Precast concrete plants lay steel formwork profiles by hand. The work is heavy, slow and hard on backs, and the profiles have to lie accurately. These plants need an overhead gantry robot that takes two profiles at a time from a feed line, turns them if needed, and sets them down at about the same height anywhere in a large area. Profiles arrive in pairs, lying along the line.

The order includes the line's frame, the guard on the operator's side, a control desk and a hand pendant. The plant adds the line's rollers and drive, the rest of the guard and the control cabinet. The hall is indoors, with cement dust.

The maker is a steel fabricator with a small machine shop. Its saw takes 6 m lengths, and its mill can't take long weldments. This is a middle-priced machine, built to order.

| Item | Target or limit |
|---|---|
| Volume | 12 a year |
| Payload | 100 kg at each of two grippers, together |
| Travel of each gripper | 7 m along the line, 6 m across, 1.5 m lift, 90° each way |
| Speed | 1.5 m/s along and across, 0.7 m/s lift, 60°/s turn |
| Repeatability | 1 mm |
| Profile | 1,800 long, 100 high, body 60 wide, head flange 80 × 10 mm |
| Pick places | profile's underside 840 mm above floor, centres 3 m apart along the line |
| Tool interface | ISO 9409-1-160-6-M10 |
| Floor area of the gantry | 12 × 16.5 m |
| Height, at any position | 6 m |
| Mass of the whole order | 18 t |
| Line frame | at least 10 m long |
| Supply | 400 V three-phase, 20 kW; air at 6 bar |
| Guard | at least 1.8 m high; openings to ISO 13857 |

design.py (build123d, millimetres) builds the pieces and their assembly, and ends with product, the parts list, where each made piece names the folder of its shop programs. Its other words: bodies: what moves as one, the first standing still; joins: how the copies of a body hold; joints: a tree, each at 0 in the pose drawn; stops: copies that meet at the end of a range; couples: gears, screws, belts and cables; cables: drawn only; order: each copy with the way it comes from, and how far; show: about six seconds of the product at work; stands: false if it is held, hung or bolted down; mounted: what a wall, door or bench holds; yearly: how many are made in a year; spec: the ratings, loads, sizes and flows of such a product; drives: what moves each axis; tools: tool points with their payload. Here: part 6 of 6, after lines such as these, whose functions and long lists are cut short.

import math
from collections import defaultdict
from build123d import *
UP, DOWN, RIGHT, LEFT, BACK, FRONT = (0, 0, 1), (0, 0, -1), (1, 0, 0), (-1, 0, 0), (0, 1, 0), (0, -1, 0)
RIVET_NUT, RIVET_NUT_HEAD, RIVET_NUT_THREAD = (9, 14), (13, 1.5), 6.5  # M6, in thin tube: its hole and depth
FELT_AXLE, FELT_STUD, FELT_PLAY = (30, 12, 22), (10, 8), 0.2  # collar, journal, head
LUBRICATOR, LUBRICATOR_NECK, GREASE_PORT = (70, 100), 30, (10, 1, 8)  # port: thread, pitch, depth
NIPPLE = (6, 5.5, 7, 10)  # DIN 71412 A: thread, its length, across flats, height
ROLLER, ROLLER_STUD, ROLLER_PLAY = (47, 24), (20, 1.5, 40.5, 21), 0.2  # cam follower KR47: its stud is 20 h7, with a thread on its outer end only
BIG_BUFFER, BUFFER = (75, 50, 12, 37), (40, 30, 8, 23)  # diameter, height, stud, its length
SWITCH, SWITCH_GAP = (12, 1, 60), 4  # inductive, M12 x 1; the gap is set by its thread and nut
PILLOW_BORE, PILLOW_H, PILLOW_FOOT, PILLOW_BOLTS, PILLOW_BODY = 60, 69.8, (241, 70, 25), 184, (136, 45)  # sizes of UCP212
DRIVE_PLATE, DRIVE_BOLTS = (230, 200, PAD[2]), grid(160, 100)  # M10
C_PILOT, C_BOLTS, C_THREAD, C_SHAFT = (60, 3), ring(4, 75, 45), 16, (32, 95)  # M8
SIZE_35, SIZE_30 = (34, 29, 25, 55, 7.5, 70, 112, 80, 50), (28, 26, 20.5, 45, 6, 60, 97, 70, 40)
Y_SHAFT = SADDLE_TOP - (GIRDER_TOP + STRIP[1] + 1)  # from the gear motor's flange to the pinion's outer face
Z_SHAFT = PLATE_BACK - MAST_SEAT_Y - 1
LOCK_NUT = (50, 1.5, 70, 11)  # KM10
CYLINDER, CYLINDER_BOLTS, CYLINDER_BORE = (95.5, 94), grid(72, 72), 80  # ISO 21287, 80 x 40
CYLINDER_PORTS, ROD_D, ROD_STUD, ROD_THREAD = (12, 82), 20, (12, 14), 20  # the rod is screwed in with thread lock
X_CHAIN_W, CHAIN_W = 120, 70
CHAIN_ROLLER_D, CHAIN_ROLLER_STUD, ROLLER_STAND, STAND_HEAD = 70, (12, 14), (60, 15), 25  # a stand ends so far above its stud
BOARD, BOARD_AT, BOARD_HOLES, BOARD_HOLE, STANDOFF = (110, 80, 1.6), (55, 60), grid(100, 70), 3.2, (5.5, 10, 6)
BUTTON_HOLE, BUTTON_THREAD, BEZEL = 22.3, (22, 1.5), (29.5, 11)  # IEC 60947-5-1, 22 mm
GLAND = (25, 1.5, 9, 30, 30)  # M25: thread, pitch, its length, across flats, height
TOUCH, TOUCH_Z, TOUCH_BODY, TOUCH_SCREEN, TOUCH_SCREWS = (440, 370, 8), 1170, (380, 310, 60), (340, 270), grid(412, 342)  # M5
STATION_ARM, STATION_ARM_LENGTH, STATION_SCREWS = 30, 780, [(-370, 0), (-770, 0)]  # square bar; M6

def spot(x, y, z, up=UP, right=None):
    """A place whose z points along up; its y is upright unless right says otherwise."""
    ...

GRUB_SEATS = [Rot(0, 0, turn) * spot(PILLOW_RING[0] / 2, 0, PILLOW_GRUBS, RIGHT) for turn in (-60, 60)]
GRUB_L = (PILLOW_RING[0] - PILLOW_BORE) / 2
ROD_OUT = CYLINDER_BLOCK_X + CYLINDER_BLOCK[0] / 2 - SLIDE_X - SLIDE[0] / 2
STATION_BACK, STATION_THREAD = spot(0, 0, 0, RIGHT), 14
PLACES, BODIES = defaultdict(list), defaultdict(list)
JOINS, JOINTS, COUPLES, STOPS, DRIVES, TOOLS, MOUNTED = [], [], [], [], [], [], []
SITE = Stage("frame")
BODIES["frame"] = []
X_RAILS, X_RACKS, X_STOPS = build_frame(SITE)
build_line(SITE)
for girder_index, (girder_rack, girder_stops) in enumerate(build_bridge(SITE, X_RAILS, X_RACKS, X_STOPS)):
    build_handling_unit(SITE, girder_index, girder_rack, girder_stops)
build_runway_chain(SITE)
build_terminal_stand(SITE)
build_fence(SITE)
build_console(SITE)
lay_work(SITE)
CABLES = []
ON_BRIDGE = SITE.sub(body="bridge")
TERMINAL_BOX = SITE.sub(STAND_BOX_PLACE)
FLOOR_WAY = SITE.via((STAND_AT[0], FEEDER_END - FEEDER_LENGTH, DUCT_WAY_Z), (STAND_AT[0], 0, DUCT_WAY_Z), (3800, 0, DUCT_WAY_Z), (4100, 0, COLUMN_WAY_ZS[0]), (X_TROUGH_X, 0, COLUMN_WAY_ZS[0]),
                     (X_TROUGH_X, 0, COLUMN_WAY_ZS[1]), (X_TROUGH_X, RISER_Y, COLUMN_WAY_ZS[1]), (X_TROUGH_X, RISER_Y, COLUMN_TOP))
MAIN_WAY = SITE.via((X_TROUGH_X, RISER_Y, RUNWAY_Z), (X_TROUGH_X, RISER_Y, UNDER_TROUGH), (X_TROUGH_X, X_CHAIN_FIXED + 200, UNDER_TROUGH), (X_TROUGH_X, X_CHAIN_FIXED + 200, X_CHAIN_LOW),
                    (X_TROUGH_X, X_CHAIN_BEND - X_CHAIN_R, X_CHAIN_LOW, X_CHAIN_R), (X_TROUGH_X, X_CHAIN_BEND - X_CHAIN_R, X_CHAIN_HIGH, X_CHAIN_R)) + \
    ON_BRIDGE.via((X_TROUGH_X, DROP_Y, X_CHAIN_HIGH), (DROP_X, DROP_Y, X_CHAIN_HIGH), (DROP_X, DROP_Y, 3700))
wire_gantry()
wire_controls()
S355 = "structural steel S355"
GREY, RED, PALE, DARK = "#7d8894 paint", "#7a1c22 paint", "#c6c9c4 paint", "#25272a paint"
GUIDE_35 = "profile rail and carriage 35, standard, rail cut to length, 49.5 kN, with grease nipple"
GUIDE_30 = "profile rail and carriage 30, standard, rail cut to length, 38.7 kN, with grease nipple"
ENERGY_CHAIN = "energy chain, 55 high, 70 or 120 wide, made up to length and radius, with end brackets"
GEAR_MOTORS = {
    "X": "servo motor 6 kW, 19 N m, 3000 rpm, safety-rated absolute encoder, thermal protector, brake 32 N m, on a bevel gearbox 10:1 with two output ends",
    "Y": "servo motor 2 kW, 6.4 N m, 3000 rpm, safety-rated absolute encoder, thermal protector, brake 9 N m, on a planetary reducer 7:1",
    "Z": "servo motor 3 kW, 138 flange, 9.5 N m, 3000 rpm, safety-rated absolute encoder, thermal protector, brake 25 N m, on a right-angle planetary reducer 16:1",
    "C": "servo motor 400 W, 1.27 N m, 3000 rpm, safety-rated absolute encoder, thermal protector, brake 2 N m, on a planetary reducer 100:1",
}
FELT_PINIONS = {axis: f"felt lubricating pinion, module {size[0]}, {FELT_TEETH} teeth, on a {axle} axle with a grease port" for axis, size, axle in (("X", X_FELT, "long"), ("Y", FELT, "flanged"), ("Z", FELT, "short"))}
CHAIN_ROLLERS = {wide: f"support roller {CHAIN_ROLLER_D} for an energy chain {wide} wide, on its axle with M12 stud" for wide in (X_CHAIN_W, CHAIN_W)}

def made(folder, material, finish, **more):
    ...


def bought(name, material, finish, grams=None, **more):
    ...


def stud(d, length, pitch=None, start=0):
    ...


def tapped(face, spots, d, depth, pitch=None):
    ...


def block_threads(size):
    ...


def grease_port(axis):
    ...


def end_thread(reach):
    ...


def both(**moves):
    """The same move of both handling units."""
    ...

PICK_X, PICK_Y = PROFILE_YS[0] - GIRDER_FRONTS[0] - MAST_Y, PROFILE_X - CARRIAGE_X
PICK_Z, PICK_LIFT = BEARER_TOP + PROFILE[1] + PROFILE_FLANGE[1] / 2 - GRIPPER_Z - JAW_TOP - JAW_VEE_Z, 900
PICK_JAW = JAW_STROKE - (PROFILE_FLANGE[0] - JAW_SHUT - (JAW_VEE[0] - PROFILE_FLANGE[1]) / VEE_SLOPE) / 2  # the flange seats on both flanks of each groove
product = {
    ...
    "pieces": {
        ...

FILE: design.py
        "Runway rack strip": made("runway_rack_strip", S355, "steel"),
        "Shoulder bar": made("shoulder_bar", S355, "steel"),
        "Runway end": made("runway_end", S355, GREY),
        "Runway seat": made("runway_seat", S355, GREY),
        "Running rail": made("running_rail", S355, "steel"),
        "Bridge stop": made("bridge_stop", S355, GREY),
        "Base plate": made("base_plate", S355, GREY),
        "Right column": made("right_column", S355, GREY),
        "Cable column": made("cable_column", S355, GREY),
        "Duct sleeve": made("duct_sleeve", S355, GREY),
        "Switch cam": made("switch_cam", S355, GREY),
        "Runway trough support": made("runway_trough_support", S355, GREY),
        "Runway roller stand": made("runway_roller_stand", S355, GREY),
        "Tie": made("tie", S355, GREY),
        "Tie flange": made("tie_flange", S355, GREY),
        "Floor duct": made("floor_duct", S355, DARK),
        "Inlet duct": made("inlet_duct", S355, DARK),
        "Duct lid": made("duct_lid", S355, DARK),
        "Feeder duct": made("feeder_duct", S355, DARK),
        "Feeder lid": made("feeder_lid", S355, DARK),
        "Duct foot": made("duct_foot", S355, DARK),
        "Line beam": made("line_beam", S355, GREY),
        "Line leg": made("line_leg", S355, GREY),
        "Line foot": made("line_foot", S355, GREY),
        "Line bearer": made("line_bearer", S355, GREY),
        "Girder": made("girder", S355, RED),
        "Girder tail": made("girder_tail", S355, RED),
        "Girder cam": made("switch_cam", S355, RED),
        "Girder end": made("girder_end", S355, RED),
        "Seating strip": made("seating_strip", S355, "steel"),
        "Girder rack strip": made("girder_rack_strip", S355, "steel"),
        "Carriage stop": made("carriage_stop", S355, RED),
        "Girder trough support": made("girder_trough_support", S355, RED),
        "Girder duct": made("cable_duct", S355, RED),
        "Girder roller stand": made("girder_roller_stand", S355, RED),
        "Bearing post": made("bearing_post", S355, RED),
        "Bearing pad": made("bearing_pad", S355, RED),
        "Drive plate": made("drive_plate", S355, RED),
        "Truck beam": made("truck_beam", S355, RED),
        "Hanger": made("hanger", S355, RED),
        "Axle sleeve": made("axle_sleeve", S355, RED),
        "Hanger cap": made("hanger_cap", S355, RED),
        "Hanger flange": made("hanger_flange", S355, RED),
        "Axle": made("axle", "alloy steel 42CrMo4", "blackened steel"),
        "Axle washer": made("axle_washer", S355, "blackened steel"),
        "Wheel": made("wheel", "alloy steel 42CrMo4", "blackened steel"),
        "Bearing spacer": made("bearing_spacer", "steel C45", "blackened steel"),
        "Switch lug": made("switch_lug", S355, RED),
        "Tow post": made("tow_post", S355, RED),
        "Tow arm": made("tow_arm", S355, RED),
        "Hook plate": made("hook_plate", S355, RED),
        "Roller bar": made("roller_bar", S355, RED),
        "Long cross shaft": made("long_cross_shaft", S355, "steel"),
        "Shaft journal": made("shaft_journal", S355, "steel"),
        "Runway pinion": made("runway_pinion", "case-hardening steel 16MnCr5", "steel"),
        "Pinion washer": made("pinion_washer", S355, "blackened steel"),
        "Short cross shaft": made("short_cross_shaft", S355, "steel"),
        "Carriage plate": made("carriage_plate", S355, RED),
        "Saddle": made("saddle", S355, RED),
        "Head upright": made("head_upright", S355, RED),
        "Head beam": made("head_beam", S355, RED),
        "Head arm": made("head_arm", S355, RED),
        "Head arm cap": made("head_arm_cap", S355, RED),
        "Tow hanger": made("tow_hanger", S355, RED),
        "Tow foot": made("tow_foot", S355, RED),
        "Mast stop": made("mast_stop", S355, RED),
        "Mast": made("mast", S355, RED),
        "Mast foot": made("mast_foot", S355, RED),
        "Mast seat": made("mast_seat", S355, "steel"),
        "Striker": made("striker", S355, RED),
        "Hatch cover": made("hatch_cover", "steel DC01", RED),
        "Wrist housing": made("wrist_housing", "steel C45", "blackened steel"),
        "Wrist spindle": made("wrist_spindle", "alloy steel 42CrMo4", "steel"),
        "Tool adapter": made("tool_adapter", "aluminium 6061-T6", "aluminium"),
        "Gripper base": made("gripper_base", "aluminium 6061-T6", "aluminium"),
        "Sync pin": made("sync_pin", "alloy steel 42CrMo4", "blackened steel"),
        "Jaw slide": made("jaw_slide", "steel C45", "blackened steel"),
        "Jaw": made("jaw", "alloy steel 42CrMo4", "blackened steel"),
        "Jaw holder": made("jaw_holder", "steel C45", "blackened steel"),
        "Sync rack": made("sync_rack", "steel C45", "blackened steel"),
        "Cylinder block": made("cylinder_block", "aluminium 6061-T6", "aluminium"),
        "Sync pinion": made("sync_pinion", "alloy steel 42CrMo4", "blackened steel"),
        "Wrist plate": made("wrist_plate", "steel C45", "blackened steel"),
        "Pinion": made("pinion", "case-hardening steel 16MnCr5", "steel"),
        "Box bracket": made("box_bracket", "mild steel S235", RED),
        "Drive box": made("drive_box", "steel DC01", PALE),
        "Mounting plate": made("mounting_plate", "aluminium 5052-H32", "aluminium"),
        "Interface board": made("interface_board", "FR4", "green plastic"),
        "Drive box lid": made("drive_box_lid", "steel DC01", PALE),
        "Girder trough": made("girder_trough", "galvanised steel DX51D", "zinc steel"),
        "Runway trough": made("runway_trough", "galvanised steel DX51D", "zinc steel"),
        "Post foot": made("post_foot", S355, GREY),
        "Stand leg": made("stand_leg", S355, DARK),
        "Small box": made("small_box", "steel DC01", PALE),
        "Terminal box": made("terminal_box", "steel DC01", PALE),
        "Small box lid": made("small_box_lid", "steel DC01", PALE),
        "Fence post": made("fence_post", S355, GREY),
        "Corner post": made("fence_post", S355, PALE),
        "Station arm": made("station_arm", S355, GREY),
        "Mesh clip": made("mesh_clip", "galvanised steel DX51D", "zinc steel"),
        "Console foot": made("console_foot", S355, PALE),
        "Console post": made("console_post", S355, PALE),
        "Console gusset": made("console_gusset", S355, PALE),
        "Console plate": made("console_plate", S355, PALE),
        "Console floor": made("console_floor", "steel DC01", PALE),
        "Console desk": made("console_desk", "steel DC01", PALE),
        "Console front": made("console_front", "steel DC01", PALE),
        "Console left side": made("console_left_side", "steel DC01", PALE),
        "Console right side": made("console_right_side", "steel DC01", PALE),
        "Console cover": made("console_cover", "steel DC01", PALE),
        "Anchor M24": bought("heavy-duty sleeve anchor M24 x 250, hexagon head", "steel", "zinc steel"),
        "Runway rack": bought("gear rack module 4, 39 x 39, hardened and ground, a matched run of 7.4 m", "hardened steel C45", "steel"),
        "Rack dowel": {"bought": "ISO2338 8x40"},
        "Column grommet": bought("rubber grommet for a 64 mm hole in an 8 mm wall", "rubber EPDM", "black rubber"),
        "Duct grommet": bought("rubber grommet for a 64 mm hole in a 5 mm wall", "rubber EPDM", "black rubber"),
        "Washer M12": {"bought": "ISO7089 M12"},
        "Anchor M12": bought("concrete screw anchor M12 x 110", "steel", "zinc steel"),
        "Earth lug M8": bought("ring cable lug M8 for 16 mm2, tinned", "copper", "tin-plated steel"),
        "Carriage block": bought(GUIDE_35, "bearing steel", "ground steel", 1450, threads=block_threads(SIZE_35)),
        "Carriage rail": bought(GUIDE_35, "bearing steel", "ground steel"),
        "Girder rack": bought("gear rack module 3, 29 x 29, hardened and ground, a matched run of 6.7 m", "hardened steel C45", "blackened steel"),
        "Wheel bearing outer ring": bought("deep groove ball bearing 6210-2RS C3, 50 x 90 x 20", "bearing steel", "ground steel", 260),
        "Wheel bearing inner ring": bought("deep groove ball bearing 6210-2RS C3, 50 x 90 x 20", "bearing steel", "ground steel", 200),
        "Girder dowel": {"bought": "ISO2338 16x40"},
        "Bridge buffer": bought("rubber buffer 75 x 50, steel plate with M12 stud", "rubber NR", "black rubber", 400, threads=stud(*BIG_BUFFER[2:])),
        "Nut M12": {"bought": "ISO4032 M12"},
        "Travel switch": bought("inductive proximity switch M12 x 1, 24 V PNP, 10 mm range", "stainless steel", "stainless steel", 40, threads=stud(SWITCH[0], SWITCH[2] - 10, SWITCH[1], SWITCH[2] - 10)),
        "Switch nut": {"bought": "ISO4035 M12x1"},
        "Side roller stud": bought("needle cam follower KR47, stud M20 x 1.5", "bearing steel", "ground steel", 220, threads=stud(ROLLER_STUD[0], ROLLER_STUD[3], ROLLER_STUD[1], ROLLER_STUD[2])),
        "Side roller ring": bought("needle cam follower KR47, stud M20 x 1.5", "bearing steel", "ground steel", 170),
        "Roller nut": {"bought": "ISO4035 M20x1.5"},
        "X motor case": bought(GEAR_MOTORS["X"], "aluminium", "black paint", 24000),
        "X motor rotor": bought(GEAR_MOTORS["X"], "steel", "steel", 7000),
        "X reducer output": bought(GEAR_MOTORS["X"], "steel", "steel", 4500),
        "X reducer case": bought(GEAR_MOTORS["X"], "aluminium", DARK, 17000, threads=tapped(spot(0, -PILLOW_H, 0, FRONT), DRIVE_BOLTS, 10, 20)),
        "Hub key": bought("parallel key DIN6885 A 12 x 8 x 50, steel C45", "steel C45", "steel"),
        "Coupling": bought("backlash-free jaw coupling size 55, 685 N m, with split clamp hubs, bores 40 keyed and 60", "aluminium", "aluminium", 4200),
        "Pillow block": bought("cast pillow block with a sealed ball insert, bore 60, 52 kN, for two M10 grub screws", "cast iron", RED, 4000),
        "Pillow block ring": bought("cast pillow block with a sealed ball insert, bore 60, 52 kN, for two M10 grub screws", "bearing steel", "ground steel", 700, threads=[t for seat in GRUB_SEATS for t in tapped(seat, [(0, 0)], 10, GRUB_L)]),
        "Grub screw": {"bought": "ISO4026 M10x8"},
        "Pinion key": bought("parallel key DIN6885 A 10 x 8 x 45, steel C45", "steel C45", "steel"),
        "Washer M16": {"bought": "ISO7089 M16"},
        "X felt axle": bought(FELT_PINIONS["X"], "steel", "zinc steel", threads=stud(*FELT_STUD) + grease_port("X")),
        "X felt pinion": bought(FELT_PINIONS["X"], "felt", "dark grey felt"),
        "Y felt axle": bought(FELT_PINIONS["Y"], "steel", "zinc steel", threads=grease_port("Y")),
        "Y felt pinion": bought(FELT_PINIONS["Y"], "felt", "dark grey felt"),
        "Z felt axle": bought(FELT_PINIONS["Z"], "steel", "zinc steel", threads=stud(*FELT_STUD) + grease_port("Z")),
        "Z felt pinion": bought(FELT_PINIONS["Z"], "felt", "dark grey felt"),
        "Lubricator": bought("single-point lubricator, 125 cm3, gas driven, for twelve months, thread M10 x 1", "PA6", "light grey plastic", 260, threads=stud(GREASE_PORT[0], GREASE_PORT[2], GREASE_PORT[1])),
        "Buffer": bought("rubber buffer 40 x 30, steel plate with M8 stud", "rubber NR", "black rubber", 70, threads=stud(*BUFFER[2:])),
        "Size 30 block": bought(GUIDE_30, "bearing steel", "ground steel", 880, threads=block_threads(SIZE_30)),
        "Mast rail": bought(GUIDE_30, "bearing steel", "ground steel"),
        "Mast rack": bought("gear rack module 3, 29 x 29, hardened and ground, 1.6 m", "hardened steel C45", "steel"),
        "Mast grommet": bought("rubber grommet for a 44 mm hole in a 6 mm wall", "rubber EPDM", "black rubber"),
        "Mast plug": bought("ribbed tube plug 160 x 160", "LDPE", "black plastic"),
        "Wrist bearing cup": bought("taper roller bearing 30210, 50 x 90 x 21.75", "bearing steel", "ground steel", 190),
        "Wrist bearing cone": bought("taper roller bearing 30210, 50 x 90 x 21.75", "bearing steel", "ground steel", 350),
        "Wrist seal": bought("rotary shaft seal 70 x 90 x 10, type A, nbr", "rubber NBR", "black rubber", 35),
        "Stop pin": {"bought": "ISO2338 16x50"},
        "Grease nipple": bought("hydraulic-type lubricating nipple, DIN 71412 A, straight, thread M6 x 1", "steel", "zinc steel", threads=stud(*NIPPLE[:2])),
        "Lock nut": bought("self-locking bearing nut KM10, M50 x 1.5", "steel", "steel", 140, threads=tapped(Pos(Z=LOCK_NUT[3]), [(0, 0)], LOCK_NUT[0], LOCK_NUT[3], LOCK_NUT[1])),
        "Jaw rail": bought(GUIDE_30, "bearing steel", "ground steel"),
        "Washer M8": {"bought": "ISO7089 M8"},
        "Jaw cylinder body": bought("compact air cylinder 80 x 40, extended rod with outside thread M12, reed switches, 3016 N at 6 bar", "aluminium", "aluminium", 1500, threads=tapped(spot(0, 0, 0, DOWN), CYLINDER_BOLTS, 10, 20)),
        "Jaw cylinder rod": bought("compact air cylinder 80 x 40, extended rod with outside thread M12, reed switches, 3016 N at 6 bar", "stainless steel", "stainless steel", 600, threads=stud(*ROD_STUD, start=-ROD_OUT)),
        "Sync bush": bought("wrapped composite bush 20 x 23 x 25", "mild steel strip with sintered bronze and PTFE lining", "tin-plated steel", 19),
        "Circlip": bought("shaft circlip DIN 471 20 x 1.2, groove 19 x 1.3", "spring steel", "blackened steel", 1.3),
        "Gripper valve": bought("pneumatic solenoid valve 5/3, G1/8, 24 V DC, two coils, exhausting in the middle, with pilot check valves", "aluminium", "black plastic", 350),
        "Tool pin": {"bought": "ISO2338 10x40"},
        "C motor case": bought(GEAR_MOTORS["C"], "aluminium", "black paint", 2200),
        "C motor rotor": bought(GEAR_MOTORS["C"], "steel", "steel", 450),
        "C reducer output": bought(GEAR_MOTORS["C"], "steel", "steel", 1500),
        "C reducer case": bought(GEAR_MOTORS["C"], "aluminium", DARK, 4200, threads=tapped(spot(0, 0, 0, DOWN), C_BOLTS, 8, C_THREAD)),
        "Wrist key": bought("parallel key DIN6885 A 10 x 8 x 63, steel C45", "steel C45", "steel"),
        "Z motor case": bought(GEAR_MOTORS["Z"], "aluminium", "black paint", 12500),
        "Z motor rotor": bought(GEAR_MOTORS["Z"], "steel", "steel", 3300),
        "Z reducer output": bought(GEAR_MOTORS["Z"], "steel", "steel", 3500, threads=end_thread(Z_SHAFT)),
        "Z reducer case": bought(GEAR_MOTORS["Z"], "aluminium", DARK, 12500),
        "Y motor case": bought(GEAR_MOTORS["Y"], "aluminium", "black paint", 7500),
        "Y motor rotor": bought(GEAR_MOTORS["Y"], "steel", "steel", 2200),
        "Y reducer output": bought(GEAR_MOTORS["Y"], "steel", "steel", 2200, threads=end_thread(Y_SHAFT)),
        "Y reducer case": bought(GEAR_MOTORS["Y"], "aluminium", DARK, 6500),
        "Clinch stud": {"bought": "STUD M5x12"},
        "Earth lug M5": bought("ring cable lug M5 for 6 mm2, tinned", "copper", "tin-plated steel"),
        "Nut M5": {"bought": "ISO4032 M5"},
        "Cable entry": bought("cable entry plate with ten strain-relieving membranes, IP65", "PA6", "black plastic", 90),
        "Tapping screw": {"bought": "TAPPING 4.2x9.5"},
        "Servo amplifier": bought("servo amplifier, 560 V DC link, 8 A, 20 A peak, EtherCAT in and out, safe torque off, safe stop 1, safe speed and position, safe 24 V brake output", "aluminium", "dark grey plastic", 2200),
        "Terminal block": bought("terminal strip, 12 poles in two tiers, 10 mm2, 800 V, 57 A, with a bus coupler", "PA6 V0", "grey plastic", 220),
        "Fuse block": bought("fuse holder, 6 poles, 1000 V DC, with fuses 10 x 38, 16 A", "PA6 V0", "grey plastic", 350),
        "Filter fan": bought("filter fan 24 V 8 W, 55 m3/h, IP54, for a cut-out of 125", "ABS", "light grey plastic", 450),
        "Outlet filter": bought("outlet filter with hood, IP54, for a cut-out of 125", "ABS", "light grey plastic", 150),
        "Power terminals": bought("terminal strip, 13 poles, 16 mm2, 1000 V, 76 A", "PA6 V0", "grey plastic", 450),
        "Signal terminals": bought("terminal strip, 26 poles in two tiers, 2.5 mm2, with couplers for the bus and the encoder", "PA6 V0", "grey plastic", 400),
        "Base socket": bought("heavy-duty connector socket, size 10 B, with a keyed modular insert, 1000 V, 40 A, IP65", "aluminium", "#8d9296 paint", 220),
        "Standoff": bought("hexagon standoff M3 x 10, male-female, brass", "brass", "brass", threads=stud(3, STANDOFF[2]) + tapped(Pos(Z=STANDOFF[1]), [(0, 0)], 3, STANDOFF[2])),
        "Drive box lid gasket": bought("closed-cell foam strip 12 x 6, self-adhesive", "EPDM foam", "black rubber"),
        "Black button": bought("industrial push button head 22 mm", "PA6", "black plastic", 15, threads=stud(BUTTON_THREAD[0], 14, BUTTON_THREAD[1])),
        "Contact block": bought("contact block with fixing ring for 22 mm buttons, two contacts, 24 V", "PA6", "grey plastic", 33, threads=tapped(Location(), [(0, 0)], BUTTON_THREAD[0], 14, BUTTON_THREAD[1])),
        "Chain angle": bought(ENERGY_CHAIN, "steel", "zinc steel"),
        "Mast chain": bought(ENERGY_CHAIN, "PA6-GF30", "black plastic", 4000),
        "Girder chain": bought(ENERGY_CHAIN, "PA6-GF30", "black plastic", 6000),
        "Nut M6": {"bought": "ISO4032 M6"},
        "Runway chain": bought(ENERGY_CHAIN, "PA6-GF30", "black plastic", 11000),
        "Runway chain roller axle": bought(CHAIN_ROLLERS[X_CHAIN_W], "steel", "zinc steel", threads=stud(*CHAIN_ROLLER_STUD)),
        "Runway chain roller": bought(CHAIN_ROLLERS[X_CHAIN_W], "acetal (POM)", "black plastic"),
        "Girder chain roller axle": bought(CHAIN_ROLLERS[CHAIN_W], "steel", "zinc steel", threads=stud(*CHAIN_ROLLER_STUD)),
        "Girder chain roller": bought(CHAIN_ROLLERS[CHAIN_W], "acetal (POM)", "black plastic"),
        "Rivet nut": bought("blind rivet nut M6, flat head, sheet 0.5-3, steel", "zinc steel", "zinc steel", 4.3, threads=tapped(Pos(Z=RIVET_NUT_THREAD - RIVET_NUT[1]), [(0, 0)], 6, RIVET_NUT_THREAD)),
        "Small box lid gasket": bought("closed-cell foam strip 12 x 6, self-adhesive", "EPDM foam", "black rubber"),
        "Blue button": bought("industrial push button head 22 mm", "PA6", "blue plastic", 15, threads=stud(BUTTON_THREAD[0], 14, BUTTON_THREAD[1])),
        "Air service unit": bought("air service unit G1/4: lockable shut-off valve, filter regulator with gauge, 6 bar, monitored dump valve 24 V with pressure switch", "aluminium", DARK, 1500),
        "Post plug": bought("ribbed tube plug 60 x 60", "LDPE", "black plastic"),
        "Button station": bought("control station with five buttons and emergency stop, 24 V", "aluminium", PALE, 1400, threads=tapped(STATION_BACK, STATION_SCREWS, 6, STATION_THREAD)),
        "Station stop": bought("control station with five buttons and emergency stop, 24 V", "PA6", "red plastic", 25),
        "Station cap": bought("control station with five buttons and emergency stop, 24 V", "PA6", "black plastic", 40),
        "Station green button": bought("control station with five buttons and emergency stop, 24 V", "PA6", "green plastic", 12),
        "Station white button": bought("control station with five buttons and emergency stop, 24 V", "PA6", "white plastic", 12),
        "Station red button": bought("control station with five buttons and emergency stop, 24 V", "PA6", "red plastic", 12),
        "Mesh panel": bought("welded mesh guard panel 2250 x 2530, openings 27 x 52", "steel", GREY),
        "Corner panel": bought("welded mesh corner panel 820 x 2530, openings 27 x 52", "steel", GREY),
        "Duct panel": bought("welded mesh guard panel 2250 x 2530, openings 27 x 52, cut out 134 x 78 for a cable duct", "steel", GREY),
        "Pendant": bought("hand pendant with enabling switch, emergency stop, hook and holding magnet, 24 V", "ABS", "dark grey plastic", 800),
        "Pendant keys": bought("hand pendant with enabling switch, emergency stop, hook and holding magnet, 24 V", "silicone", "light grey plastic", 30),
        "Pendant stop": bought("hand pendant with enabling switch, emergency stop, hook and holding magnet, 24 V", "PA6", "red plastic", 25),
        "Console grommet": bought("rubber grommet for a 40 mm hole in a 3 mm wall", "rubber EPDM", "black rubber"),
        "Post grommet": bought("rubber grommet for a 50 mm hole in an 8 mm wall", "rubber EPDM", "black rubber"),
        "Cable gland": bought("cable gland M25 x 1.5, cable 9 to 17 mm, nylon, IP68", "PA6", "light grey plastic", 19, threads=stud(GLAND[0], GLAND[2], GLAND[1])),
        "Touch panel": bought("touch panel 17 inch, 24 V 40 W", "aluminium", "#a9aeb0 paint", 5200, threads=tapped(spot(0, 0, 0, DOWN), TOUCH_SCREWS, 5, 7)),
        "Touch screen": bought("touch panel 17 inch, 24 V 40 W", "glass", "#e9f1ff plastic", 450),
        "Green button": bought("industrial push button head 22 mm", "PA6", "green plastic", 15, threads=stud(BUTTON_THREAD[0], 14, BUTTON_THREAD[1])),
        "White button": bought("industrial push button head 22 mm", "PA6", "white plastic", 15, threads=stud(BUTTON_THREAD[0], 14, BUTTON_THREAD[1])),
        "Yellow button": bought("industrial push button head 22 mm", "PA6", "yellow plastic", 15, threads=stud(BUTTON_THREAD[0], 14, BUTTON_THREAD[1])),
        "Stop button": bought("emergency stop button 22 mm, 40 mm head, twist release", "PA6", "red plastic", 30, threads=stud(BUTTON_THREAD[0], 14, BUTTON_THREAD[1])),
        "Mode switch": bought("panel key switch 22 mm, 2 positions, maintained", "PA6", "black plastic", 45, threads=stud(BUTTON_THREAD[0], 14, BUTTON_THREAD[1])),
        "Formwork profile": bought("formwork profile 60 x 100 with an 80 wide head flange, 1800 long", "steel", "#8a5a44 paint", prop=True),
        "Bolt M12x30": {"bought": "ISO4017 M12x30"},
        "Bolt M16x45": {"bought": "ISO4017 M16x45"},
        "Bolt M20x45": {"bought": "ISO4017 M20x45"},
        "Button screw M10x25 with thread lock": {"bought": "ISO7380 M10x25"},
        "Screw M10x25": {"bought": "ISO4762 M10x25"},
        "Screw M10x30": {"bought": "ISO4762 M10x30"},
        "Screw M10x35": {"bought": "ISO4762 M10x35"},
        "Screw M10x40": {"bought": "ISO4762 M10x40"},
        "Screw M10x55": {"bought": "ISO4762 M10x55"},
        "Screw M10x70": {"bought": "ISO4762 M10x70"},
        "Screw M3x6": {"bought": "ISO4762 M3x6"},
        "Screw M5x12": {"bought": "ISO4762 M5x12"},
        "Screw M5x40": {"bought": "ISO4762 M5x40"},
        "Screw M5x8": {"bought": "ISO4762 M5x8"},
        "Screw M6x12 with thread lock": {"bought": "ISO4762 M6x12"},
        "Screw M6x16": {"bought": "ISO4762 M6x16"},
        "Screw M6x20": {"bought": "ISO4762 M6x20"},
        "Screw M6x40": {"bought": "ISO4762 M6x40"},
        "Screw M8x20 with thread lock": {"bought": "ISO4762 M8x20"},
        "Screw M8x25": {"bought": "ISO4762 M8x25"},
        "Screw M8x30": {"bought": "ISO4762 M8x30"},
        "Screw M8x35": {"bought": "ISO4762 M8x35"},
        "Screw M8x40 with thread lock": {"bought": "ISO4762 M8x40"},
        "Screw M8x40": {"bought": "ISO4762 M8x40"},
        "Screw M8x60": {"bought": "ISO4762 M8x60"},
    },
    "bodies": dict(BODIES),
    "joins": JOINS,
    "joints": JOINTS,
    "stops": STOPS,
    "couples": COUPLES,
    "drives": DRIVES,
    "tools": TOOLS,
    # Supply, from the control cabinet (left out): 400 V 3~, 25 kVA; its infeed gives a DC link of 560 V, 30 A; 24 V, 20 A; air at 6 bar.
    # Its cables plug into four sockets under the floor terminal box: one for each trunk's DC link, one for the X motor, one for 24 V, the safety circuits and the bus.
    # The main switch and the fuses stand in that cabinet: 40 A for the mains, 32 A for each trunk's DC link, 10 A for its 24 V. Each interface board has fuses of its own.
    # Earth: 16 mm2 from the power terminals to the frame, a core in every trunk, cord and motor cable, and 6 mm2 from each box's terminals to the studs of box and lid.
    # X motor, brake and encoder: amplifier in the cabinet, 16 A, 40 A peak, with the same safety functions as the others; hybrid cable 18 mm (4 x 4 mm2, brake pair, encoder pair) through the runway chain.
    # X travel switches: inputs of that amplifier; two leads 5 mm through the runway chain.
    # Each handling unit: a trunk 20 mm (DC link and earth 3 x 6 mm2, 24 V 2 x 2.5 mm2, switched 24 V, stop signal 2 x 2, EtherCAT) and an air hose 10 mm, through runway and girder chain.
    # Y, Z and C motors with their brakes and encoders: three amplifiers in the drive box, 8 A, 20 A peak, brake output 24 V 2 A; hybrid cables 11 mm (4 x 1.5 mm2), C through the mast chain.
    # In the drive box the DC link goes by 3 x 6 mm2 to a fuse block, and from two 16 A fuses by 3 x 1.5 mm2 to each amplifier. EtherCAT, and 24 V with the stop signal, run from amplifier to amplifier.
    # A filter fan (24 V, 0.35 A) on the terminals blows through the box; 200 W warm its air by 11 K.
    # Valve coils (switched 24 V, 0.1 A) and the cylinders' reed switches: interface board, cable 8 mm through the mast chain. Y and Z travel switches: interface board, leads 5 mm; from there a lead to each amplifier.
    # Touch panel (24 V, 2 A), buttons, mode switch and the stop buttons on console, station and pendant: cords of 14 and 8 mm to the signal terminals. The lid buttons reset a fault.
    # The stops and the interlock of the guard's door lie in series in two channels, on the cabinet's safety controller. At a stop each amplifier brakes its axis, closes the brake, and only then takes the torque away.
    # The same channels cut the switched 24 V: the dump valve (24 V, 0.2 A, lead 5 mm) vents the hoses, each gripper valve springs to its middle, and its check valves hold the jaws where they stand.
    # With the door open the axes move only in the mode switch's teach position, at a monitored 250 mm/s, while the pendant's enabling switch is held. Each Z brake is proved under torque once a shift.
    "cables": CABLES,
    "order": SITE.steps,
    # It is anchored to the floor: "mounted" lists the plates that lie on it, and their anchors.
    "stands": False,
    "mounted": MOUNTED,
    "show": [
        {"move": {"bridge": 1500, **both(carriage=PICK_Y / 2, mast=300)}, "seconds": 1.2},
        {"move": {"bridge": PICK_X, **both(carriage=PICK_Y, mast=0)}, "seconds": 1.2},
        {"move": both(mast=PICK_Z), "seconds": 0.6},
        {"move": both(jaw=PICK_JAW), "seconds": 0.3},
        {"move": both(mast=PICK_Z + PICK_LIFT, lift=PICK_LIFT), "seconds": 1},
        {"move": both(gripper=90, turn=90), "seconds": 1},
        {"move": both(mast=PICK_Z, lift=0), "seconds": 1},
        {"move": both(jaw=0), "seconds": 0.3},
        {"move": both(mast=300), "seconds": 0.7},
    ],
    # The mass is an estimate: 12,600 kg of machine on three pairs of columns, and 2,500 kg of feed line, fence, ducts and console.
    "spec": {"grams": 15100000, "volts": 400, "watts": 17000},
}
